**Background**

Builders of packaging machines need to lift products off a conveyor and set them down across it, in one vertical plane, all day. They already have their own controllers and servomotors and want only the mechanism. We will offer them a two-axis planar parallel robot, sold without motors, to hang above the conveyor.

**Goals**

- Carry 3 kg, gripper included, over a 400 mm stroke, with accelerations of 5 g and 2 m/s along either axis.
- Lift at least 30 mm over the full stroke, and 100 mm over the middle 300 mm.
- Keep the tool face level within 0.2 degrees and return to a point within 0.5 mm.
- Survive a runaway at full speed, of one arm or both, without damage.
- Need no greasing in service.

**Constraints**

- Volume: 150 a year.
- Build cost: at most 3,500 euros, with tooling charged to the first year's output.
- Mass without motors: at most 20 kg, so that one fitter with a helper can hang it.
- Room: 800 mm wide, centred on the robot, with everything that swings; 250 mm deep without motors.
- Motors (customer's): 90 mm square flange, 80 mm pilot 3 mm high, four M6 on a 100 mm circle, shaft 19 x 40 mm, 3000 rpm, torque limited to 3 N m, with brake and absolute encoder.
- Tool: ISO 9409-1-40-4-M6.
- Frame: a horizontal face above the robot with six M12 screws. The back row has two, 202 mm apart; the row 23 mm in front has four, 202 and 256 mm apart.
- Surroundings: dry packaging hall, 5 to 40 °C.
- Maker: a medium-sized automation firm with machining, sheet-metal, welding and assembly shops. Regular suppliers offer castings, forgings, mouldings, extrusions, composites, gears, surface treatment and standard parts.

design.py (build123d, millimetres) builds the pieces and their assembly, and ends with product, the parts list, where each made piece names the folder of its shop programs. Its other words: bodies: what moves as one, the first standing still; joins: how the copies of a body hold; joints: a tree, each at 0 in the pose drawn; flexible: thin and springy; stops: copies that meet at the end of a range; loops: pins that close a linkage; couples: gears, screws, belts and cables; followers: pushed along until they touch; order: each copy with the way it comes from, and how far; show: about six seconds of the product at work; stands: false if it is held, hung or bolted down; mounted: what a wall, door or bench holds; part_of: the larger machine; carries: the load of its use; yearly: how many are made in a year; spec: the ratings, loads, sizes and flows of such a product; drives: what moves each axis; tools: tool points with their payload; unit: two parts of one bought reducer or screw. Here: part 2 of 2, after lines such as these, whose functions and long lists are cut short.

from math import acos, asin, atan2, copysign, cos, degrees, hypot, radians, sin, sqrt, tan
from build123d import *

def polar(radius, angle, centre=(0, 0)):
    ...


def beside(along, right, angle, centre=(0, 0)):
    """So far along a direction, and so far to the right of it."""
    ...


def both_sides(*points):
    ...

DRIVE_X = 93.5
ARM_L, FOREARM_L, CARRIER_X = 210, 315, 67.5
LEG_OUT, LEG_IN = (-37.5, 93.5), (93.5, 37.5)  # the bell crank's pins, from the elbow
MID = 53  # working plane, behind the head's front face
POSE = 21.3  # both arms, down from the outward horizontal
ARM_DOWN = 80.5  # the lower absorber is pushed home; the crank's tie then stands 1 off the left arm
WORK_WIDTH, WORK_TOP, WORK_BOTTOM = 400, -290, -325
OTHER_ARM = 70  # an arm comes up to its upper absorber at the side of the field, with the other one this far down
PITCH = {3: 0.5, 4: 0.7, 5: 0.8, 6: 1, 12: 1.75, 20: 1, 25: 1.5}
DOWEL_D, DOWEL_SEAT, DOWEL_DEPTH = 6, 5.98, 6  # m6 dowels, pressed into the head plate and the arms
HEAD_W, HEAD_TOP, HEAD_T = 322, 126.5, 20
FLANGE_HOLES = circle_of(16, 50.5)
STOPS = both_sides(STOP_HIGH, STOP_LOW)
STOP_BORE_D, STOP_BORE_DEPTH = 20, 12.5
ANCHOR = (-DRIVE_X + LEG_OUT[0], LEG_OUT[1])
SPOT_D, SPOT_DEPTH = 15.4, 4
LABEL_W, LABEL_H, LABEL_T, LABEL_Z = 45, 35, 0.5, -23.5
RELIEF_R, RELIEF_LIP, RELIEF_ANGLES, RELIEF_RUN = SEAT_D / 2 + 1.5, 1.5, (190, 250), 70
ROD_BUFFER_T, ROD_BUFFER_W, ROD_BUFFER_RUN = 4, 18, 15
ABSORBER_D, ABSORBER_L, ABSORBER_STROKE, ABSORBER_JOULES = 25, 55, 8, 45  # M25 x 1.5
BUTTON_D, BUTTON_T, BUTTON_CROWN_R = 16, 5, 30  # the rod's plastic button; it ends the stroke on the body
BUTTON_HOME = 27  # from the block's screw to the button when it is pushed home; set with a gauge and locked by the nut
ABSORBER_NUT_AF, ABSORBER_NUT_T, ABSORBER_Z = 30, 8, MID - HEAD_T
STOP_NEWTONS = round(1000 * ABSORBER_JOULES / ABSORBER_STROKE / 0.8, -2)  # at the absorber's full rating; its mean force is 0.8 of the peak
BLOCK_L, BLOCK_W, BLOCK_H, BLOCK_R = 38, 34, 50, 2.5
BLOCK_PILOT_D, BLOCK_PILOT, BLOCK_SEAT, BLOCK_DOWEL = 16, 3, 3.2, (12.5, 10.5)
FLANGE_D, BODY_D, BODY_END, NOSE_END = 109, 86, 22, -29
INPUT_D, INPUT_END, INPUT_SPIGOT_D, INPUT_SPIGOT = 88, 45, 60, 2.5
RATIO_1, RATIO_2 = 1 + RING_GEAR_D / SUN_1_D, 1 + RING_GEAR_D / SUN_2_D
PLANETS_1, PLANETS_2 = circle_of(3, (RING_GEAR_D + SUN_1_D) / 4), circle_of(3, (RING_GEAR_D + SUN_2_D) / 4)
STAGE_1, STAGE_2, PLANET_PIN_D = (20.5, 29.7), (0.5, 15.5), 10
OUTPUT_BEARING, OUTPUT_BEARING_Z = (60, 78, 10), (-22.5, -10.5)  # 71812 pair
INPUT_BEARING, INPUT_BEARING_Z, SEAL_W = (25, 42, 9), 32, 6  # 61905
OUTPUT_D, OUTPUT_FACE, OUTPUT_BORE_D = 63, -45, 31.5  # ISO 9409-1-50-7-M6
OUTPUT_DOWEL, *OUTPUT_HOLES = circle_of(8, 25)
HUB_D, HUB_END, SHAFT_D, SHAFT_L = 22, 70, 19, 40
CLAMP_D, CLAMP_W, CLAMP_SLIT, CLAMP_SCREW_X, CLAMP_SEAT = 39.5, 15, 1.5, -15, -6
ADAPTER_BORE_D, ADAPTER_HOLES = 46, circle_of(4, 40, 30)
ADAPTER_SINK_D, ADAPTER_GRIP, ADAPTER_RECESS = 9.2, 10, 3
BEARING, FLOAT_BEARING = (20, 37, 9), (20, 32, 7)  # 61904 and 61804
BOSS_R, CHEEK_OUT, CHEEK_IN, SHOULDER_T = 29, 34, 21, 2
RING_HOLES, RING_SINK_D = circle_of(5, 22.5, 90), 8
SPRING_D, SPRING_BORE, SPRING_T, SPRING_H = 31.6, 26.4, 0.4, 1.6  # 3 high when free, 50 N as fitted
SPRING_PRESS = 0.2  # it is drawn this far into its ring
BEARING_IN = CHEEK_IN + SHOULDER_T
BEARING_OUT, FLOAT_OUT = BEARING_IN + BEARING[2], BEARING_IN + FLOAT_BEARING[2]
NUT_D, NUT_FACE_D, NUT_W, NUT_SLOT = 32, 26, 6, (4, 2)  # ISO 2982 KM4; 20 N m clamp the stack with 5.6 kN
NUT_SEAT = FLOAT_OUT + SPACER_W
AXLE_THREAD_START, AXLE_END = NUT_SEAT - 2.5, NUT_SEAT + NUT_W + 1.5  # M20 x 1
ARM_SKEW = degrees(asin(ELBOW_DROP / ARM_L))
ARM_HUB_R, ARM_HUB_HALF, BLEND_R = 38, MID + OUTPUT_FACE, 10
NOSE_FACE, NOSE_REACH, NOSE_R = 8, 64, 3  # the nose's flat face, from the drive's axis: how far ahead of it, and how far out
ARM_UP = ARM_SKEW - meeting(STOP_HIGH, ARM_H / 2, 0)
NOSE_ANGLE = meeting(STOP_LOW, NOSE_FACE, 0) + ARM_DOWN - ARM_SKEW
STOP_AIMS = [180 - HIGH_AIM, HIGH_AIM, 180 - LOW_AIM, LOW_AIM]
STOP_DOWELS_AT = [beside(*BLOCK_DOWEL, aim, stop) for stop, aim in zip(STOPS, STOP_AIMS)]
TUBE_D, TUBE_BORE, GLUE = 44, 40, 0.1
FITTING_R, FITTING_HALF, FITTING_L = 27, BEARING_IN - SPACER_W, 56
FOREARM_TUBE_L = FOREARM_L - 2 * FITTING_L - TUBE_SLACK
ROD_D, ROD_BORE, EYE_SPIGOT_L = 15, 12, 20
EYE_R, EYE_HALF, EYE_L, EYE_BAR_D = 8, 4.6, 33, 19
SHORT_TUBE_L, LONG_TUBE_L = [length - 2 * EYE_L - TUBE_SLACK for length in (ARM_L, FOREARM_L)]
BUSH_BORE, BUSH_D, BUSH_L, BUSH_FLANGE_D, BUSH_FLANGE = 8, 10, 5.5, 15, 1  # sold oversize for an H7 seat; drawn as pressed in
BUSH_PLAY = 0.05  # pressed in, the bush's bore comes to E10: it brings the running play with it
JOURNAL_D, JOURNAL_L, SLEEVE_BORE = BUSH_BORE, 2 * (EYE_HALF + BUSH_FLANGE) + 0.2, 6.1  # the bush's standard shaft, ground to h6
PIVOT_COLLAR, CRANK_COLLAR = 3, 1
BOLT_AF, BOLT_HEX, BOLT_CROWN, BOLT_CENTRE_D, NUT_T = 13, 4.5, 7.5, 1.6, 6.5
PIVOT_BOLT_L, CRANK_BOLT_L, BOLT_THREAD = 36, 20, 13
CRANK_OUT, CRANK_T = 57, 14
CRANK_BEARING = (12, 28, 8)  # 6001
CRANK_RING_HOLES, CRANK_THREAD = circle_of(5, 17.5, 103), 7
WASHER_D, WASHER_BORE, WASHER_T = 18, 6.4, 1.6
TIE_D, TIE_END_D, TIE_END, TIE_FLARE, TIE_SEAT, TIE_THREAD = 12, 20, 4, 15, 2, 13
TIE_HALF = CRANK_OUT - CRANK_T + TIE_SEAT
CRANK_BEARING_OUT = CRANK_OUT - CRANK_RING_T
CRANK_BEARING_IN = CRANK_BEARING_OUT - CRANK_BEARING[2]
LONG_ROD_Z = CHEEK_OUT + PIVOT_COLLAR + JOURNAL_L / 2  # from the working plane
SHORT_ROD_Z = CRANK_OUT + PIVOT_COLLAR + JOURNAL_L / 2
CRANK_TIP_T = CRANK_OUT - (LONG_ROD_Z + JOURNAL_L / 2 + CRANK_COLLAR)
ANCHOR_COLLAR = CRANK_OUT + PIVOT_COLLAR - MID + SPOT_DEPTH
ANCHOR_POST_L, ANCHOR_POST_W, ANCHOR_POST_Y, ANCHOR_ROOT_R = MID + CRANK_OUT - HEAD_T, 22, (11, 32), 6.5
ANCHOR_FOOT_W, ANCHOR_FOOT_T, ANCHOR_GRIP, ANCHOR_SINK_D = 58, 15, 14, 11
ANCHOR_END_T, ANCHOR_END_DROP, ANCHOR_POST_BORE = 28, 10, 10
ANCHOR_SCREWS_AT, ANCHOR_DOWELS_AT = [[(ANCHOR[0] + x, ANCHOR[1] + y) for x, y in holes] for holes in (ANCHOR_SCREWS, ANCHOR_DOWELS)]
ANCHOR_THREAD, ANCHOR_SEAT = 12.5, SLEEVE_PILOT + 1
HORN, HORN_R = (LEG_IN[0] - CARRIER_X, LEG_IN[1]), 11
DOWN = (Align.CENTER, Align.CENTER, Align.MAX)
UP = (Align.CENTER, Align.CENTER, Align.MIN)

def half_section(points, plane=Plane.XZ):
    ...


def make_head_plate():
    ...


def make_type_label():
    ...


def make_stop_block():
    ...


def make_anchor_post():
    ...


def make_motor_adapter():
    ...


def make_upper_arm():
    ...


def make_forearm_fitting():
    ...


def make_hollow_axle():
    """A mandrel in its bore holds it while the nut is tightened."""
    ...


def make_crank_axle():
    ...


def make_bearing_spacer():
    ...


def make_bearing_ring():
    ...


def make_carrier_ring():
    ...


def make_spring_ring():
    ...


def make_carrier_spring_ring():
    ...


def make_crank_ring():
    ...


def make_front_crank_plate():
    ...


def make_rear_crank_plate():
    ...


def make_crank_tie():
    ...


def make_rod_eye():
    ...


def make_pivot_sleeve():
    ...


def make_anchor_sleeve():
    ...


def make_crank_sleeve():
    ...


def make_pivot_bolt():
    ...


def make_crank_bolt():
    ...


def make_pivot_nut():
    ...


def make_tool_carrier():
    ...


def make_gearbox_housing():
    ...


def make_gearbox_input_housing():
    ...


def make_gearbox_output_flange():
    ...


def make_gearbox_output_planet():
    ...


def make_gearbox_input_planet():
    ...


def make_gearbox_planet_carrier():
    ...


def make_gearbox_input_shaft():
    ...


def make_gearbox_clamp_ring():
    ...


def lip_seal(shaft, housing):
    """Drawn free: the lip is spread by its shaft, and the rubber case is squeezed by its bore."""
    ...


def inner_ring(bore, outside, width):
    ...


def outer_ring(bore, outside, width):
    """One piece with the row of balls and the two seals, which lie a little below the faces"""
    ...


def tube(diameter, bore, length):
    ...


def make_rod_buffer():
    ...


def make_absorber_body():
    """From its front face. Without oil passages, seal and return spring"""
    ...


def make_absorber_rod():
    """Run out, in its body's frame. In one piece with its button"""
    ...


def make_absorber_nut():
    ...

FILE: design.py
def make_rod_bush():
    with BuildPart() as bush:
        Cylinder(BUSH_D / 2, BUSH_L - BUSH_FLANGE, align=DOWN)
        chamfer(bush.edges().sort_by(Axis.Z)[0], 0.45)
        Cylinder(BUSH_FLANGE_D / 2, BUSH_FLANGE, align=UP)
        Hole((BUSH_BORE + BUSH_PLAY) / 2)
    return bush.part


def hex_socket(across, depth, z):
    with BuildSketch(Plane.XY.offset(z)) as socket:
        RegularPolygon(across / 2, 6, major_radius=False, rotation=90)
    extrude(socket.sketch, -depth, mode=Mode.SUBTRACT)


def shank(size, length):
    tip = min(0.6, 0.11 * size)
    return [(0, -length), (size / 2 - tip, -length), (size / 2, tip - length)]


def cap_screw(size, length):
    head, key = {4: (7, 3), 5: (8.5, 4), 6: (10, 5), 12: (18, 10)}[size]
    with BuildPart() as screw:
        revolve(half_section([*shank(size, length), (size / 2, 0), (head / 2, 0), (head / 2, 0.92 * size), (head / 2 - 0.08 * size, size), (0, size)]))
        hex_socket(key, 0.55 * size, size)
    return screw.part


def countersunk_screw(size, length):
    with BuildPart() as screw:
        revolve(half_section([*shank(size, length), (size / 2, -size / 2), (size, 0), (0, 0)]))
        hex_socket({3: 2, 4: 2.5}[size], 0.42 * size, 0)
    return screw.part


def make_axle_nut():
    r, face = NUT_D / 2, NUT_FACE_D / 2
    with BuildPart() as nut:
        revolve(half_section([(BEARING[0] / 2, 0), (face, 0), (r, (r - face) * tan(radians(30))), (r, NUT_W), (BEARING[0] / 2, NUT_W)]))
        with PolarLocations(r, 4):
            Box(2 * NUT_SLOT[1], NUT_SLOT[0], NUT_W, align=UP, mode=Mode.SUBTRACT)
    return nut.part


def make_wave_spring():
    wave = (SPRING_H + SPRING_PRESS - SPRING_T) / 2
    rims = [Edge.make_spline([(*polar(d / 2, angle), wave + wave * cos(radians(3 * angle))) for angle in range(0, 360, 10)], periodic=True)
            for d in (SPRING_BORE, SPRING_D)]
    with BuildPart() as spring:
        extrude(Face.make_surface_from_curves(*rims), SPRING_T, dir=(0, 0, 1))
    return spring.part


def make_axle_bolt():
    with BuildPart() as bolt:
        with BuildSketch():
            RegularPolygon(5, 6, major_radius=False)
        extrude(amount=4)
        revolve(half_section([(0, 0), (6, 0), (6, 3.2), (4.8, 4), (0, 4)]), mode=Mode.INTERSECT)
        revolve(half_section([*shank(6, 16), (3, 0), (0, 0)]))
    return bolt.part


def dowel(length):
    with BuildPart() as pin:
        Cylinder(DOWEL_D / 2, length, align=UP)
        chamfer(pin.edges().filter_by(GeomType.CIRCLE), 0.6)
    return pin.part



ELBOW_X, ELBOW_Z = polar(ARM_L, -POSE, (DRIVE_X, 0))
FOREARM_ANGLE = degrees(acos((ELBOW_X - CARRIER_X) / FOREARM_L))
CARRIER_Z = ELBOW_Z - FOREARM_L * sin(radians(FOREARM_ANGLE))
DRIVE_HEIGHT = BOSS_R - CARRIER_Z
DRIVES, ELBOWS, WRISTS = both_sides((DRIVE_X, 0)), both_sides((ELBOW_X, ELBOW_Z)), both_sides((CARRIER_X, CARRIER_Z))
OUTER_PIN, INNER_PIN = [(x - ELBOW_X, z + ELBOW_Z) for x, z in (LEG_OUT, LEG_IN)]
HORN_PIN = (HORN[0], HORN[1] + CARRIER_Z)
FRONT, REAR = SIDES = (1, -1)
LOCATING = (REAR, FRONT, FRONT, FRONT)  # side of each main pivot's locating bearing: the left arm is the right one turned round
OVER, MIRROR = Rot(180, 0, 0), Rot(0, 180, 0)


def point(at, y=MID):
    return [at[0], y, DRIVE_HEIGHT + at[1]]


def place(at, y=MID, angle=0):
    """A piece's frame at a point of the plane, with its z towards the motors."""
    return Pos(*point(at, y)) * Rot(90, 0, 0) * Rot(0, 0, angle)


def outward(frame, side, z):
    """z out from the frame on its front or rear side, looking outward, with y kept."""
    return frame * Pos(0, 0, side * z) * (Location() if side == FRONT else MIRROR)


def arm_angles(x, z):
    moves = {}
    for name, side in (("left", -1), ("right", 1)):
        out = side * x + CARRIER_X - DRIVE_X
        reach = hypot(out, z)
        angle = atan2(-z, out) - acos((ARM_L**2 + reach**2 - FOREARM_L**2) / (2 * ARM_L * reach))
        moves[f"{name} drive"] = round(degrees(angle) - POSE, 1)
    return moves


if __name__ == "__main__":
    head, carrier = place((0, 0), 0), place((0, CARRIER_Z))
    gearboxes = [place(at, 0) for at in DRIVES]
    outputs = [gearboxes[0] * Rot(0, 0, 180 + POSE - ARM_SKEW), gearboxes[1] * Rot(0, 0, ARM_SKEW - POSE)]
    arms = [place(DRIVES[0], MID, POSE - ARM_SKEW) * MIRROR, place(DRIVES[1], MID, ARM_SKEW - POSE)]
    # The four main pivots, and the fittings on them: left elbow, right elbow, left and right on the carrier
    forks = [place(ELBOWS[0], MID, POSE - ARM_SKEW), place(ELBOWS[1], MID, ARM_SKEW - POSE), *[place(at) for at in WRISTS]]
    locating, floating = [[outward(fork, sense * side, 0) for fork, side in zip(forks, LOCATING)] for sense in (1, -1)]
    cheeks = [frame for pair in zip(locating, floating) for frame in pair]
    fittings = [place(ELBOWS[0], MID, -FOREARM_ANGLE), place(ELBOWS[1], MID, 180 + FOREARM_ANGLE) * OVER,
                place(WRISTS[0], MID, 180 - FOREARM_ANGLE) * OVER, place(WRISTS[1], MID, FOREARM_ANGLE)]
    crank = place(ELBOWS[0])
    crank_rings = [crank * Pos(0, 0, CRANK_OUT), crank * Pos(0, 0, -CRANK_OUT) * Rot(0, 0, 2 * degrees(atan2(*CRANK_RING_HOLES[0][::-1]))) * OVER]
    # Rod eyes, two to a rod: front short, rear short, front long, rear long
    eyes = [frame for side in SIDES for frame in (place(OUTER_PIN, MID - side * SHORT_ROD_Z, POSE), place(ANCHOR, MID - side * SHORT_ROD_Z, 180 + POSE) * OVER)]
    eyes += [frame for side in SIDES for frame in (place(INNER_PIN, MID - side * LONG_ROD_Z, -FOREARM_ANGLE) * OVER, place(HORN_PIN, MID - side * LONG_ROD_Z, 180 - FOREARM_ANGLE))]
    # Pivots with a common sleeve and bolt, at the face that the sleeve seats on
    pins = [*[outward(place(OUTER_PIN), side, CRANK_OUT) for side in SIDES], *[outward(place(HORN_PIN, MID, 30), side, CHEEK_OUT) for side in SIDES],
            outward(place(ANCHOR), REAR, CRANK_OUT)]
    inner_pins = [outward(place(INNER_PIN), side, CRANK_OUT - CRANK_TIP_T) * OVER for side in SIDES]
    front_anchor = place(ANCHOR, SPOT_DEPTH)
    along = Rot(0, 90, 0)
    # The stops: upper left and right, lower left and right
    blocks = [place(at, HEAD_T, aim) * OVER for at, aim in zip(STOPS, STOP_AIMS)]
    absorbers = [block * Pos(BUTTON_T - BUTTON_HOME, 0, ABSORBER_Z) * along for block in blocks]

    head_plate, type_label, rod_buffer = make_head_plate(), make_type_label(), make_rod_buffer()
    stop_block, anchor_post, motor_adapter = make_stop_block(), make_anchor_post(), make_motor_adapter()
    absorber_body, absorber_rod, absorber_nut, stop_dowel = make_absorber_body(), make_absorber_rod(), make_absorber_nut(), dowel(12)
    upper_arm, forearm_fitting, tool_carrier = make_upper_arm(), make_forearm_fitting(), make_tool_carrier()
    hollow_axle, crank_axle, bearing_spacer = make_hollow_axle(), make_crank_axle(), make_bearing_spacer()
    bearing_ring, carrier_ring, crank_ring = make_bearing_ring(), make_carrier_ring(), make_crank_ring()
    spring_ring, carrier_spring_ring, wave_spring, axle_nut = make_spring_ring(), make_carrier_spring_ring(), make_wave_spring(), make_axle_nut()
    front_crank_plate, rear_crank_plate, crank_tie = make_front_crank_plate(), make_rear_crank_plate(), make_crank_tie()
    rod_eye, rod_bush, pivot_nut = make_rod_eye(), make_rod_bush(), make_pivot_nut()
    pivot_sleeve, anchor_sleeve, crank_sleeve = make_pivot_sleeve(), make_anchor_sleeve(), make_crank_sleeve()
    pivot_bolt, crank_bolt = make_pivot_bolt(), make_crank_bolt()
    housing, input_housing, output_flange = make_gearbox_housing(), make_gearbox_input_housing(), make_gearbox_output_flange()
    output_planet, input_planet, planet_carrier = make_gearbox_output_planet(), make_gearbox_input_planet(), make_gearbox_planet_carrier()
    input_shaft, clamp_ring = make_gearbox_input_shaft(), make_gearbox_clamp_ring()
    output_seal, input_seal = lip_seal(OUTPUT_D, OUTPUT_BEARING[1]), lip_seal(*INPUT_BEARING[:2])
    bearings = (OUTPUT_BEARING, INPUT_BEARING, BEARING, FLOAT_BEARING, CRANK_BEARING)
    output_inner, input_inner, pivot_inner, float_inner, crank_inner = [inner_ring(*size) for size in bearings]
    output_outer, input_outer, pivot_outer, float_outer, crank_outer = [outer_ring(*size) for size in bearings]
    forearm_tube, short_tube, long_tube = tube(TUBE_D, TUBE_BORE, FOREARM_TUBE_L), tube(ROD_D, ROD_BORE, SHORT_TUBE_L), tube(ROD_D, ROD_BORE, LONG_TUBE_L)
    flange_screw, adapter_screw, clamp_screw = cap_screw(4, 16), cap_screw(5, 20), cap_screw(5, 16)
    arm_screw, anchor_screw, stop_screw = cap_screw(6, 25), cap_screw(6, 25), cap_screw(12, 20)
    ring_screw, crank_ring_screw = countersunk_screw(4, 10), countersunk_screw(3, 8)
    axle_bolt, axle_washer, anchor_dowel, arm_dowel = make_axle_bolt(), tube(WASHER_D, WASHER_BORE, WASHER_T), dowel(12), dowel(20)

    assembly = Compound(children=[
        head * head_plate,  # Head plate-1
        place((0, LABEL_Z), 0) * type_label,  # Type label-1
        place((0, 0), RELIEF_LIP) * rod_buffer,  # Rod buffer-1
        *[block * stop_block for block in blocks],  # Stop block
        *[frame * absorber_body for frame in absorbers],  # Absorber body
        *[frame * absorber_rod for frame in absorbers],  # Absorber rod
        *[block * Pos(BLOCK_L / 2, 0, ABSORBER_Z) * along * absorber_nut for block in blocks],  # Absorber nut
        *[place(at, HEAD_T - DOWEL_DEPTH) * OVER * stop_dowel for at in STOP_DOWELS_AT],  # Stop dowel
        *[place(at, STOP_BORE_DEPTH) * stop_screw for at in STOPS],  # Stop screw
        place(ANCHOR, HEAD_T) * MIRROR * anchor_post,  # Anchor post-1
        *[place(at, HEAD_T - DOWEL_DEPTH) * OVER * anchor_dowel for at in ANCHOR_DOWELS_AT],  # Anchor dowel
        *[place(at, HEAD_T + ANCHOR_GRIP) * OVER * anchor_screw for at in ANCHOR_SCREWS_AT],  # Anchor screw

        *[box * housing for box in gearboxes],  # Gearbox housing
        *[box * input_housing for box in gearboxes],  # Gearbox input housing
        *[out * output_flange for out in outputs],  # Gearbox output flange
        *[box * Pos(0, 0, NOSE_END) * output_seal for box in gearboxes],  # Gearbox output seal
        *[box * Pos(0, 0, z) * output_inner for box in gearboxes for z in OUTPUT_BEARING_Z],  # Gearbox output bearing inner
        *[box * Pos(0, 0, z) * output_outer for box in gearboxes for z in OUTPUT_BEARING_Z],  # Gearbox output bearing outer
        *[out * Pos(*at) * output_planet for out in outputs for at in PLANETS_2],  # Gearbox output planet
        *[box * planet_carrier for box in gearboxes],  # Gearbox planet carrier
        *[box * Pos(*at) * input_planet for box in gearboxes for at in PLANETS_1],  # Gearbox input planet
        *[box * input_shaft for box in gearboxes],  # Gearbox input shaft
        *[box * Pos(0, 0, INPUT_BEARING_Z) * input_inner for box in gearboxes],  # Gearbox input bearing inner
        *[box * Pos(0, 0, INPUT_BEARING_Z) * input_outer for box in gearboxes],  # Gearbox input bearing outer
        *[box * Pos(0, 0, INPUT_END + INPUT_SPIGOT) * OVER * input_seal for box in gearboxes],  # Gearbox input seal
        *[box * clamp_ring for box in gearboxes],  # Gearbox clamp ring
        *[box * Pos(CLAMP_SCREW_X, CLAMP_SEAT, HUB_END - CLAMP_W / 2) * Rot(90, 0, 0) * clamp_screw for box in gearboxes],  # Clamp screw
        *[box * Pos(*at) * flange_screw for box in gearboxes for at in FLANGE_HOLES],  # Flange screw
        *[box * Pos(0, 0, INPUT_END) * motor_adapter for box in gearboxes],  # Motor adapter
        *[box * Pos(*at, INPUT_END + ADAPTER_GRIP) * adapter_screw for box in gearboxes for at in ADAPTER_HOLES],  # Adapter screw

        *[arm * upper_arm for arm in arms],  # Upper arm
        *[out * Pos(*OUTPUT_DOWEL, OUTPUT_FACE + 7) * OVER * arm_dowel for out in outputs],  # Arm dowel
        *[out * Pos(*at, OUTPUT_FACE - 2 * ARM_HUB_HALF) * OVER * arm_screw for out in outputs for at in OUTPUT_HOLES],  # Arm screw
        *[frame * Pos(FITTING_L, 0) * along * forearm_tube for frame in fittings[:2]],  # Forearm tube
        *[frame * forearm_fitting for frame in fittings],  # Forearm fitting
        locating[0] * crank_axle,  # Crank axle-1
        *[frame * hollow_axle for frame in locating[1:]],  # Hollow axle
        *[frame * Pos(0, 0, z) * bearing_spacer for a, b in zip(locating, floating) for frame, z in ((a, FITTING_HALF), (b, FITTING_HALF), (b, FLOAT_OUT))],  # Bearing spacer
        *[frame * Pos(0, 0, BEARING_IN) * pivot_inner for frame in locating],  # Pivot bearing inner
        *[frame * Pos(0, 0, BEARING_IN) * pivot_outer for frame in locating],  # Pivot bearing outer
        *[frame * Pos(0, 0, BEARING_IN) * float_inner for frame in floating],  # Floating bearing inner
        *[frame * Pos(0, 0, BEARING_IN) * float_outer for frame in floating],  # Floating bearing outer
        *[frame * Pos(0, 0, FLOAT_OUT) * wave_spring for frame in floating],  # Wave spring
        *[frame * Pos(0, 0, NUT_SEAT) * axle_nut for frame in floating],  # Axle nut
        *[frame * Pos(0, 0, CHEEK_OUT) * bearing_ring for frame in locating[:2]],  # Bearing ring
        *[frame * Pos(0, 0, CHEEK_OUT) * carrier_ring for frame in locating[2:]],  # Carrier ring
        *[frame * Pos(0, 0, CHEEK_OUT) * spring_ring for frame in floating[:2]],  # Spring ring
        *[frame * Pos(0, 0, CHEEK_OUT) * carrier_spring_ring for frame in floating[2:]],  # Carrier spring ring
        *[frame * Pos(*at, CHEEK_OUT) * ring_screw for frame in cheeks for at in RING_HOLES],  # Ring screw
        carrier * tool_carrier,  # Tool carrier-1

        crank * Pos(0, 0, CRANK_OUT) * front_crank_plate,  # Front crank plate-1
        crank * Pos(0, 0, -CRANK_OUT) * rear_crank_plate,  # Rear crank plate-1
        place(OUTER_PIN) * crank_tie,  # Crank tie-1
        *[outward(crank, side, CRANK_BEARING_IN) * crank_inner for side in SIDES],  # Crank bearing inner
        *[outward(crank, side, CRANK_BEARING_IN) * crank_outer for side in SIDES],  # Crank bearing outer
        *[frame * crank_ring for frame in crank_rings],  # Crank ring
        *[frame * Pos(*at) * crank_ring_screw for frame in crank_rings for at in CRANK_RING_HOLES],  # Crank ring screw
        *[outward(crank, side, CRANK_BEARING_OUT) * axle_washer for side in SIDES],  # Axle washer
        *[outward(crank, side, CRANK_BEARING_OUT + WASHER_T) * axle_bolt for side in SIDES],  # Axle bolt
        *[frame * Pos(EYE_L, 0) * along * short_tube for frame in eyes[0:4:2]],  # Short rod tube
        *[frame * Pos(EYE_L, 0) * along * long_tube for frame in eyes[4:8:2]],  # Long rod tube
        *[frame * rod_eye for frame in eyes],  # Rod eye
        *[outward(frame, side, EYE_HALF) * rod_bush for frame in eyes for side in SIDES],  # Rod bush
        *[pin * pivot_sleeve for pin in pins],  # Pivot sleeve
        *[pin * Pos(0, 0, PIVOT_COLLAR + JOURNAL_L) * pivot_bolt for pin in pins],  # Pivot bolt
        *[outward(place(HORN_PIN), side, CHEEK_IN) * OVER * pivot_nut for side in SIDES],  # Pivot nut
        *[pin * crank_sleeve for pin in inner_pins],  # Crank sleeve
        *[pin * Pos(0, 0, CRANK_COLLAR + JOURNAL_L) * crank_bolt for pin in inner_pins],  # Crank bolt
        front_anchor * anchor_sleeve,  # Anchor sleeve-1
        front_anchor * Pos(0, 0, ANCHOR_COLLAR + JOURNAL_L) * Rot(0, 0, 30) * pivot_bolt,  # Pivot bolt-6
    ])


def copies(piece, *numbers):
    return [f"{piece}-{number}" for number in numbers]


def run_of(piece, count, group):
    """The copies of a piece that belong to the first, second, ... group of count."""
    return copies(piece, *range(count * (group - 1) + 1, count * group + 1))


def made(folder, finish, material="aluminium 6061-T6", **more):
    return {"folder": folder, "material": material, "finish": finish, **more}


def made_bolt(folder, length):
    return made(folder, "stainless steel", HARDENED, threads=[{**female(6, (0, 0, BOLT_THREAD - length), (0, 0, -length)), "male": True}])


def female(size, start, end):
    return {"male": False, "d": size, "pitch": PITCH[size], "from": list(start), "to": list(end)}


def gearbox_part(grams, finish="steel", material="case-hardening steel 16MnCr5", **more):
    return {"bought": "low-backlash planetary gearbox 30:1, two stages, flange output, 80 N m rated, 19 mm clamping hub",
            "material": material, "finish": finish, "grams": grams, **more}


def absorber_part(grams, finish, **more):
    return {"bought": f"hydraulic shock absorber M{ABSORBER_D}x1.5, {ABSORBER_STROKE} mm stroke, {ABSORBER_JOULES} J, with return spring and stop button",
            "material": "steel C45", "finish": finish, "grams": grams, **more}


def din7991(size, length, grams):
    return {"bought": f"DIN 7991 M{size}x{length} countersunk hexagon socket screw, A2", "material": "stainless steel 304", "finish": "stainless steel",
            "grams": grams, "threads": [{"male": True, "d": size, "pitch": PITCH[size], "from": [0, 0, -size / 2], "to": [0, 0, -length]}]}


def carbon_tube(diameter, bore, length, grams):
    return {"bought": f"roll-wrapped twill carbon fibre tube {diameter} x {bore}, cut to {length:g}", "material": "carbon fibre", "finish": "#3d3e3a plastic", "grams": grams}


def output_parts(n):
    return [*copies("Gearbox output flange", n), *run_of("Gearbox output bearing inner", 2, n), *run_of("Gearbox output planet", 3, n)]


def middle_parts(n):
    return [*copies("Gearbox planet carrier", n), *run_of("Gearbox input planet", 3, n)]


def input_parts(n):
    return [f"Gearbox {part}-{n}" for part in ("input shaft", "input bearing inner", "clamp ring")]


def gearbox(n):
    fixed = [f"Gearbox {part}-{n}" for part in ("housing", "input housing", "output seal", "input bearing outer", "input seal")]
    return fixed + run_of("Gearbox output bearing outer", 2, n) + output_parts(n) + middle_parts(n) + input_parts(n)


def rings_of(pivot):
    """Over the locating and the floating bearing."""
    return [f"Bearing ring-{pivot}", f"Spring ring-{pivot}"] if pivot <= 2 else [f"Carrier ring-{pivot - 2}", f"Carrier spring ring-{pivot - 2}"]


def in_fork(pivot):
    return [f"Pivot bearing outer-{pivot}", f"Floating bearing outer-{pivot}", f"Wave spring-{pivot}", *rings_of(pivot), *run_of("Ring screw", 10, pivot)]


def axle_of(pivot):
    return f"Hollow axle-{pivot - 1}" if pivot > 1 else "Crank axle-1"


def on_axle(pivot):
    stack = [f"{piece}-{pivot}" for piece in ("Forearm fitting", "Pivot bearing inner", "Floating bearing inner", "Axle nut")]
    return [*stack, axle_of(pivot), *run_of("Bearing spacer", 3, pivot)]


RODS = {"front short rod": "Short rod tube-1", "rear short rod": "Short rod tube-2", "front long rod": "Long rod tube-1", "rear long rod": "Long rod tube-2"}
Y, FROM_FRONT, FROM_REAR = [0, 1, 0], [0, -1, 0], [0, 1, 0]
FROM = {1: FROM_FRONT, 2: FROM_REAR}


def way(angle):
    x, z = polar(1, angle)
    return [x, 0, z]


def put(pieces, direction, travel):
    return {"put": pieces if isinstance(pieces, list) else [pieces], "from": direction, "travel": travel}


# The six links are bonded and cured on jigs. Two ground pins, square to the jig's plate and a link's length apart within 0.02,
# pass through the finished bores, and the flats lie on level pads: that sets length, twist and offset, and the glue takes up the tube's errors.

def forearm_steps(n, angle):
    """angle: from the carrier's end towards the elbow."""
    return {"group": f"forearm {n}", "steps": [
        {"put": [f"Forearm tube-{n}"]}, put(f"Forearm fitting-{n}", way(angle), 40), put(f"Forearm fitting-{n + 2}", way(angle + 180), 40)]}


def pivot_steps(pivot):
    """The axle goes in with its locating bearing, up to the cheek's shoulder; the rest follows from the other side. Nothing is pressed."""
    head, tail = (FROM_FRONT, FROM_REAR)[::LOCATING[pivot - 1]]
    (ring, spring_ring), spacers = rings_of(pivot), run_of("Bearing spacer", 3, pivot)
    return [
        {"group": f"axle {pivot}", "steps": [
            {"put": [axle_of(pivot)]}, put([f"Pivot bearing inner-{pivot}", f"Pivot bearing outer-{pivot}"], tail, 95), put(spacers[0], tail, 90)]},
        put(f"@axle {pivot}", head, 100), put(ring, head, 30), put(run_of("Ring screw", 5, 2 * pivot - 1), head, 20),
        put(spacers[1], tail, 45), put([f"Floating bearing inner-{pivot}", f"Floating bearing outer-{pivot}"], tail, 40), put(spacers[2], tail, 30),
        put(f"Wave spring-{pivot}", tail, 30), put(spring_ring, tail, 30), put(run_of("Ring screw", 5, 2 * pivot), tail, 20), put(f"Axle nut-{pivot}", tail, 25)]


def rod_steps(n, angle):
    """angle: from the crank's end towards the other. The second eye of a short rod and the first of a long one are turned over."""
    steps = [{"put": [list(RODS.values())[n - 1]]}, put(f"Rod eye-{2 * n - 1}", way(angle + 180), 25), put(f"Rod eye-{2 * n}", way(angle), 25)]
    front, rear = ((1, 4), (2, 3)) if n <= 2 else ((2, 3), (1, 4))
    steps += [put(copies("Rod bush", *[4 * n - 4 + k for k in ends]), direction, 10) for ends, direction in ((front, FROM_FRONT), (rear, FROM_REAR))]
    return {"group": list(RODS)[n - 1], "steps": steps}


def crank_steps(n):
    """A crank plate with its bearing and its long rod, whose bolt goes in from the inside."""
    outside, inside = FROM[n], FROM[3 - n]
    return {"group": f"crank side {n}", "steps": [
        {"put": [("Front crank plate-1", "Rear crank plate-1")[n - 1]]},
        put([f"Crank bearing inner-{n}", f"Crank bearing outer-{n}"], outside, 15), put(f"Crank ring-{n}", outside, 10),
        put(run_of("Crank ring screw", 5, n), outside, 15), put(f"Crank sleeve-{n}", inside, 15),
        put("@" + list(RODS)[n + 1], inside, 20), put(f"Crank bolt-{n}", inside, 25)]}


def hinge(name, on, moves, at, y=MID, axis=Y, **more):
    return {"name": name, "type": "hinge", "on": on, "moves": moves, "at": point(at, y), "axis": axis, **more}


def drive_joints(side, n, other):
    """The user's servomotor turns the input shaft and brakes it; without it the arm sinks onto its lower stop."""
    at, axis = DRIVES[n - 1], [0, 2 * n - 3, 0]
    return [
        hinge(f"{side} drive", "head", f"{side} arm", at, -OUTPUT_BEARING_Z[1], axis,
              # Each end is an absorber pushed home. With both arms up the carrier passes WORK_TOP, and the front long rod's buffer is met first
              range=[ARM_UP - POSE, ARM_DOWN - POSE], after={f"{other} drive": OTHER_ARM - POSE}),
        hinge(f"{side} first stage", "head", f"{side} planet carrier", at, -STAGE_2[1], axis),
        hinge(f"{side} motor shaft", "head", f"{side} input shaft", at, -INPUT_BEARING_Z, axis)]


ABSORBERS = ["left upper absorber", "right upper absorber", "left lower absorber", "right lower absorber"]


def stop_steps(n):
    """The absorber is screwed into its block, set and locked before the block goes onto the head. The first slides in under the anchor post."""
    behind = way(STOP_AIMS[n - 1])
    onto_head = {"put": ["@stop 1"], "path": [[0, DOWEL_DEPTH + BLOCK_PILOT + 1, 0], [40, 0, 0], [0, 90, 0]]} if n == 1 else put(f"@stop {n}", FROM_REAR, 10)
    return [{"group": f"stop {n}", "steps": [
        {"put": [f"Stop block-{n}"]}, put([f"Absorber body-{n}", f"Absorber rod-{n}"], behind, 60), put(f"Absorber nut-{n}", behind, 20)]},
        onto_head, put(f"Stop screw-{n}", FROM_FRONT, 45)]


ALU, BLACK, RED, STAINLESS = "#c3c2c7 anodised aluminium", "#1d1d1f anodised aluminium", "#b3282d anodised aluminium", "stainless steel 303"
HARDENED = "stainless steel 420"
NUT_THREAD = {**female(20, (0, 0, -AXLE_THREAD_START), (0, 0, -AXLE_END)), "male": True}
HALF, NOSE_POSED = WORK_WIDTH / 2, NOSE_ANGLE + ARM_SKEW - POSE
PICK_AND_PLACE = [(-HALF, WORK_TOP, 0.8), (-HALF, WORK_BOTTOM, 0.5), (-HALF, WORK_TOP, 0.5), (0, WORK_TOP, 0.5), (HALF, WORK_TOP, 0.5),
                  (HALF, WORK_BOTTOM, 0.5), (HALF, WORK_TOP, 0.5), (0, WORK_TOP, 0.6), (0, -490, 0.9), (0, CARRIER_Z, 0.9)]

product = {
    "name": "Two-axis planar parallel robot, 400 mm, 3 kg",
    "yearly": 150,
    "pieces": {
        "Head plate": made("head_plate", ALU, threads=[female(6, (*ANCHOR, -SPOT_DEPTH - ANCHOR_SEAT), (*ANCHOR, -HEAD_T))]),
        "Type label": made("type_label", BLACK, "aluminium 5052-H32"),
        "Stop block": made("stop_block", ALU, "aluminium 7075-T6"),
        "Anchor post": made("anchor_post", ALU, threads=[female(6, (0, 0, ANCHOR_POST_L - ANCHOR_POST_BORE), (0, 0, ANCHOR_POST_L - ANCHOR_END_T))]),
        "Motor adapter": made("motor_adapter", ALU),
        "Upper arm": made("upper_arm", ALU),
        "Forearm fitting": made("forearm_fitting", BLACK),
        "Crank axle": made("crank_axle", "stainless steel", STAINLESS, threads=[NUT_THREAD]),
        "Hollow axle": made("hollow_axle", "stainless steel", STAINLESS, threads=[NUT_THREAD]),

        "Bearing spacer": made("bearing_spacer", "stainless steel", STAINLESS),
        "Bearing ring": made("bearing_ring", ALU),
        "Carrier ring": made("bearing_ring", RED),
        "Spring ring": made("spring_ring", ALU),
        "Carrier spring ring": made("spring_ring", RED),
        "Tool carrier": made("tool_carrier", RED),
        "Front crank plate": made("front_crank_plate", ALU, threads=[female(6, (*LEG_IN, 0), (*LEG_IN, -CRANK_TIP_T))]),
        "Rear crank plate": made("rear_crank_plate", ALU, threads=[female(6, (*LEG_IN, 0), (*LEG_IN, CRANK_TIP_T))]),
        "Crank tie": made("crank_tie", ALU, threads=[female(6, (0, 0, side * TIE_HALF), (0, 0, side * (TIE_HALF - TIE_THREAD))) for side in SIDES]),
        "Crank ring": made("crank_ring", ALU),
        "Rod eye": made("rod_eye", BLACK),
        "Pivot sleeve": made("pivot_sleeve", "stainless steel", HARDENED),
        "Crank sleeve": made("crank_sleeve", "stainless steel", HARDENED),
        "Anchor sleeve": made("anchor_sleeve", "stainless steel", HARDENED),
        "Pivot bolt": made_bolt("pivot_bolt", PIVOT_BOLT_L),
        "Crank bolt": made_bolt("crank_bolt", CRANK_BOLT_L),
        "Pivot nut": made("pivot_nut", "stainless steel", STAINLESS, threads=[female(6, (0, 0, 0), (0, 0, NUT_T))]),
        "Gearbox housing": gearbox_part(870, "#56565a paint"),
        "Gearbox input housing": gearbox_part(240, ALU, "aluminium 6061-T6", threads=[female(5, (*at, INPUT_END), (*at, INPUT_END - 12)) for at in ADAPTER_HOLES]),
        "Gearbox output flange": gearbox_part(850, threads=[female(6, (*at, OUTPUT_FACE), (*at, OUTPUT_FACE + 12)) for at in OUTPUT_HOLES]),
        "Gearbox output seal": gearbox_part(12, "black rubber", "rubber FKM"),
        "Gearbox output bearing inner": gearbox_part(45, material="bearing steel 100Cr6"),
        "Gearbox output bearing outer": gearbox_part(60, material="bearing steel 100Cr6"),
        "Gearbox output planet": gearbox_part(57),
        "Gearbox planet carrier": gearbox_part(140),
        "Gearbox input planet": gearbox_part(35),
        "Gearbox input shaft": gearbox_part(80, "blackened steel"),
        "Gearbox input bearing inner": gearbox_part(15, material="bearing steel 100Cr6"),
        "Gearbox input bearing outer": gearbox_part(27, material="bearing steel 100Cr6"),
        "Gearbox input seal": gearbox_part(7, "black rubber", "rubber FKM"),
        "Gearbox clamp ring": gearbox_part(90, "#77777a paint", "alloy steel 42CrMo4",
                                           threads=[female(5, *[(CLAMP_SCREW_X, y, HUB_END - CLAMP_W / 2) for y in (CLAMP_SLIT / 2, 12)])]),
        "Pivot bearing inner": {"bought": "ball bearing 61904-2RS, 20 x 37 x 9", "material": "bearing steel 100Cr6", "finish": "steel", "grams": 13},
        "Pivot bearing outer": {"bought": "ball bearing 61904-2RS, 20 x 37 x 9", "material": "bearing steel 100Cr6", "finish": "steel", "grams": 24},
        "Floating bearing inner": {"bought": "ball bearing 61804-2RS, 20 x 32 x 7", "material": "bearing steel 100Cr6", "finish": "steel", "grams": 6.5},
        "Floating bearing outer": {"bought": "ball bearing 61804-2RS, 20 x 32 x 7", "material": "bearing steel 100Cr6", "finish": "steel", "grams": 11.5},
        "Wave spring": {"bought": "wave spring washer for bearing 6201, 31.6 x 26.4 x 0.4, 50 N", "material": "spring steel", "finish": "bright steel", "grams": 0.744, "flexible": True},
        "Axle nut": {"bought": "slotted shaft nut ISO 2982 KM4, M20x1, 32 x 6", "material": "steel C45", "finish": "zinc steel", "grams": 19,
                     "threads": [female(20, (0, 0, 0), (0, 0, NUT_W))]},
        "Crank bearing inner": {"bought": "ball bearing 6001-2RS, 12 x 28 x 8", "material": "bearing steel 100Cr6", "finish": "steel", "grams": 7},
        "Crank bearing outer": {"bought": "ball bearing 6001-2RS, 12 x 28 x 8", "material": "bearing steel 100Cr6", "finish": "steel", "grams": 15},
        "Rod bush": {"bought": "flanged plain bush 8 x 10 x 5.5, flange 15, plastic", "material": "filled pa6 with solid lubricant", "finish": "#4a48a8 plastic", "grams": 0.37},
        "Forearm tube": carbon_tube(TUBE_D, TUBE_BORE, FOREARM_TUBE_L, 83),
        "Short rod tube": carbon_tube(ROD_D, ROD_BORE, SHORT_TUBE_L, 14),
        "Long rod tube": carbon_tube(ROD_D, ROD_BORE, LONG_TUBE_L, 25),
        "Rod buffer": {"bought": f"rubber strip {ROD_BUFFER_W} x {ROD_BUFFER_T}, NBR 70 Shore A, cut to 91", "material": "rubber NBR", "finish": "black rubber", "grams": 8},
        "Absorber body": absorber_part(170, "blackened steel", threads=[{**female(ABSORBER_D, (0, 0, 0), (0, 0, ABSORBER_L)), "male": True}]),
        "Absorber rod": absorber_part(26, "steel"),
        "Absorber nut": {"bought": f"lock nut M{ABSORBER_D}x1.5, {ABSORBER_NUT_AF} across flats, {ABSORBER_NUT_T} thick", "material": "steel C45", "finish": "blackened steel",
                         "grams": 18, "threads": [female(ABSORBER_D, (0, 0, 0), (0, 0, ABSORBER_NUT_T))]},
        "Stop dowel": {"bought": "ISO2338 6x12"},
        "Anchor dowel": {"bought": "ISO2338 6x12"},
        "Arm dowel": {"bought": "ISO2338 6x20"},
        "Anchor screw": {"bought": "ISO4762 M6x25"},
        "Stop screw": {"bought": "ISO4762 M12x20", "finish": "stainless steel"},
        "Flange screw": {"bought": "ISO4762 M4x16", "finish": "stainless steel"},
        "Adapter screw": {"bought": "ISO4762 M5x20", "finish": "blackened steel"},
        "Clamp screw": {"bought": "ISO4762 M5x16", "finish": "blackened steel"},
        "Arm screw": {"bought": "ISO4762 M6x25"},
        "Ring screw": din7991(4, 10, 1.1),
        "Crank ring screw": din7991(3, 8, 0.5),
        "Axle washer": {"bought": "large or penny washer ISO7093 M6, 18 x 1.6, zinc steel", "material": "mild steel", "finish": "zinc steel", "grams": 2.79},
        "Axle bolt": {"bought": "ISO4017 M6x16", "finish": "stainless steel"},
    },
    "bodies": {
        "head": ["Head plate-1"],
        **{f"{side} arm": [f"Upper arm-{n}", f"Arm dowel-{n}", *run_of("Arm screw", 7, n), *output_parts(n), *in_fork(n)] for n, side in ((1, "left"), (2, "right"))},
        **{f"{side} planet carrier": middle_parts(n) for n, side in ((1, "left"), (2, "right"))},
        **{f"{side} input shaft": [*input_parts(n), f"Clamp screw-{n}"] for n, side in ((1, "left"), (2, "right"))},
        **{f"{absorber} rod": [f"Absorber rod-{n}"] for n, absorber in enumerate(ABSORBERS, 1)},
        "left forearm": ["Forearm tube-1", *on_axle(1), *on_axle(3), *[copy for piece in ("Crank bearing inner", "Axle washer", "Axle bolt") for copy in copies(piece, 1, 2)]],
        "right forearm": ["Forearm tube-2", *on_axle(2), *on_axle(4)],
        "carrier": ["Tool carrier-1", *in_fork(3), *in_fork(4), *copies("Pivot sleeve", 3, 4), *copies("Pivot bolt", 3, 4), *copies("Pivot nut", 1, 2)],
        "bell crank": ["Front crank plate-1", "Rear crank plate-1", "Crank tie-1", *run_of("Crank ring screw", 10, 1),
                       *[copy for piece in ("Crank bearing outer", "Crank ring", "Pivot sleeve", "Pivot bolt", "Crank sleeve", "Crank bolt") for copy in copies(piece, 1, 2)]],
        **{rod: [rod_tube, *run_of("Rod eye", 2, n), *run_of("Rod bush", 4, n)] for n, (rod, rod_tube) in enumerate(RODS.items(), 1)},
    },
    # Every screw and nut goes in with medium threadlocker. Arm and anchor screws take 12 N m, stop screws 70, ring screws 1
    "joins": [
        ["Type label-1", "Head plate-1", "glue"],
        *[[f"Anchor dowel-{n}", "Head plate-1", "press"] for n in (1, 2)],
        ["Rod buffer-1", "Head plate-1", "glue"],
        *[[f"Stop dowel-{n}", "Head plate-1", "press"] for n in (1, 2, 3, 4)],
        *[[f"Arm dowel-{n}", f"Upper arm-{n}", "press"] for n in (1, 2)],
        *[[f"Forearm fitting-{n}", f"Forearm tube-{2 - n % 2}", "glue"] for n in (1, 2, 3, 4)],
        *[[eye, rod_tube, "glue"] for n, rod_tube in enumerate(RODS.values(), 1) for eye in run_of("Rod eye", 2, n)],
        *[[bush, f"Rod eye-{n}", "press"] for n in range(1, 9) for bush in run_of("Rod bush", 2, n)],
    ],
    "joints": [
        *drive_joints("left", 1, "right"),
        *drive_joints("right", 2, "left"),
        hinge("left elbow", "left arm", "left forearm", ELBOWS[0]),
        hinge("right elbow", "right arm", "right forearm", ELBOWS[1]),
        hinge("left carrier pivot", "left forearm", "carrier", WRISTS[0]),
        hinge("crank pivot", "left forearm", "bell crank", ELBOWS[0]),
        hinge("front short rod pivot", "head", "front short rod", ANCHOR, MID - SHORT_ROD_Z),
        hinge("rear short rod pivot", "head", "rear short rod", ANCHOR, MID + SHORT_ROD_Z),
        hinge("front long rod pivot", "bell crank", "front long rod", INNER_PIN, MID - LONG_ROD_Z),
        hinge("rear long rod pivot", "bell crank", "rear long rod", INNER_PIN, MID + LONG_ROD_Z),
        *[{"name": absorber, "type": "slide", "on": "head", "moves": f"{absorber} rod", "at": point(at), "axis": way(aim), "range": [0, ABSORBER_STROKE]}
          for absorber, at, aim in zip(ABSORBERS, STOPS, STOP_AIMS)],
    ],
    "followers": [{"joint": absorber, "between": [f"Absorber rod-{n}", f"Upper arm-{2 - n % 2}"], "toward": -1} for n, absorber in enumerate(ABSORBERS, 1)],
    "loops": [
        {"between": ["right forearm", "carrier"], "at": point(WRISTS[1]), "axis": Y},
        {"between": ["front short rod", "bell crank"], "at": point(OUTER_PIN, MID - SHORT_ROD_Z), "axis": Y},
        {"between": ["rear short rod", "bell crank"], "at": point(OUTER_PIN, MID + SHORT_ROD_Z), "axis": Y},
        {"between": ["front long rod", "carrier"], "at": point(HORN_PIN, MID - LONG_ROD_Z), "axis": Y},
        {"between": ["rear long rod", "carrier"], "at": point(HORN_PIN, MID + LONG_ROD_Z), "axis": Y},
    ],
    "couples": [couple for n, side in ((1, "left"), (2, "right")) for couple in (
        {"follows": f"{side} first stage", "drive": f"{side} drive", "ratio": RATIO_2, "unit": True,
         "between": [f"Gearbox planet carrier-{n}", f"Gearbox output planet-{3 * n}"]},
        {"follows": f"{side} motor shaft", "drive": f"{side} first stage", "ratio": RATIO_1, "unit": True,
         "between": [f"Gearbox input shaft-{n}", f"Gearbox input planet-{3 * n}"]})],
    "stops": [{"joint": f"{side} drive", "at": angle - POSE, "between": [f"Upper arm-{n}", f"Absorber rod-{n + low}"]}
              for n, side in ((1, "left"), (2, "right")) for angle, low in ((ARM_UP, 0), (ARM_DOWN, 2))],
    # Motors, brakes, encoders, their cables and the cabinet belong to the user's machine: the mechanism ends at the two motor faces.
    # With 3 kg, each gearbox bears 13 N m at rest and 75 at 5 g in the worst corner; a 1 kW motor gives it 90 N m and 600 deg/s.
    "drives": [],
    "tools": [{"on": "Tool carrier-1", "at": point((0, CARRIER_Z - BOSS_R)), "payload_kg": 3}],
    "order": [
        {"put": ["Head plate-1"]},
        put(copies("Anchor dowel", 1, 2), FROM_REAR, 15), put(run_of("Stop dowel", 4, 1), FROM_REAR, 15), put("Rod buffer-1", way(sum(RELIEF_ANGLES) / 2), 25),
        put("Anchor post-1", FROM_REAR, 15), put(copies("Anchor screw", 1, 2), FROM_REAR, 40),
        *[step for n in (1, 2, 3, 4) for step in stop_steps(n)],
        *[step for n in (1, 2) for step in (
            put(gearbox(n), FROM_FRONT, 50), put(run_of("Flange screw", 16, n), FROM_FRONT, 50), put(f"Clamp screw-{n}", [0, 0, -1], 25),
            put(f"Motor adapter-{n}", FROM_FRONT, 30), put(run_of("Adapter screw", 4, n), FROM_FRONT, 45),
            put(f"Upper arm-{n}", FROM_REAR, 50), put(f"Arm dowel-{n}", FROM_REAR, 45), put(run_of("Arm screw", 7, n), FROM_REAR, 45))],
        forearm_steps(1, 180 - FOREARM_ANGLE), put("@forearm 1", way(-90), 70), *pivot_steps(1),
        forearm_steps(2, FOREARM_ANGLE), put("@forearm 2", way(-90), 70), *pivot_steps(2),
        put("Tool carrier-1", way(-90), 90), *pivot_steps(3), *pivot_steps(4),
        rod_steps(1, POSE), rod_steps(2, POSE), rod_steps(3, -FOREARM_ANGLE), rod_steps(4, -FOREARM_ANGLE),
        *[step for n in (1, 2) for step in (
            put(f"Pivot sleeve-{n + 2}", FROM[n], 10), crank_steps(n), put(f"@crank side {n}", FROM[n], 35),
            put(f"Axle washer-{n}", FROM[n], 10), put(f"Axle bolt-{n}", FROM[n], 25),
            put(f"Pivot bolt-{n + 2}", FROM[n], 45), {"put": [f"Pivot nut-{n}"], "path": [[0, 12 * FROM[3 - n][1], 0], [0, 0, 40]]},
            *([put("Crank tie-1", FROM_REAR, 10)] if n == 1 else []))],
        put(["Pivot sleeve-1", "Anchor sleeve-1"], FROM_FRONT, 10), put("@front short rod", FROM_FRONT, 20), put(copies("Pivot bolt", 1, 6), FROM_FRONT, 45),
        put(copies("Pivot sleeve", 2, 5), FROM_REAR, 10), put("@rear short rod", FROM_REAR, 20), put(copies("Pivot bolt", 2, 5), FROM_REAR, 45),
        put("Type label-1", FROM_FRONT, 10),
    ],
    "show": [{"move": arm_angles(x, z), "seconds": seconds} for x, z, seconds in PICK_AND_PLACE],
    "carries": [{"on": ["Tool carrier-1"], "newtons": 180}],  # 3 kg lifted at 5 g
    "stands": False,
    "mounted": ["Head plate-1"],
    "part_of": "pick-and-place machine",
    "spec": {"grams": 15000,
             "loads": [{"on": f"Stop block-{n}", "newtons": STOP_NEWTONS, "way": way(STOP_AIMS[n - 1]), "at": point(STOPS[n - 1])} for n in (1, 3)]
             + [{"on": "Upper arm-2", "newtons": STOP_NEWTONS, "way": way(NOSE_POSED + 90), "at": point(beside(NOSE_REACH - NOSE_R, NOSE_FACE, NOSE_POSED, DRIVES[1]))}],
             "mates": [["Motor adapter-1", "PCD 100"], ["Motor adapter-2", "PCD 100"], ["Tool carrier-1", "PCD 40"], ["Head plate-1", "M12"]]},
}
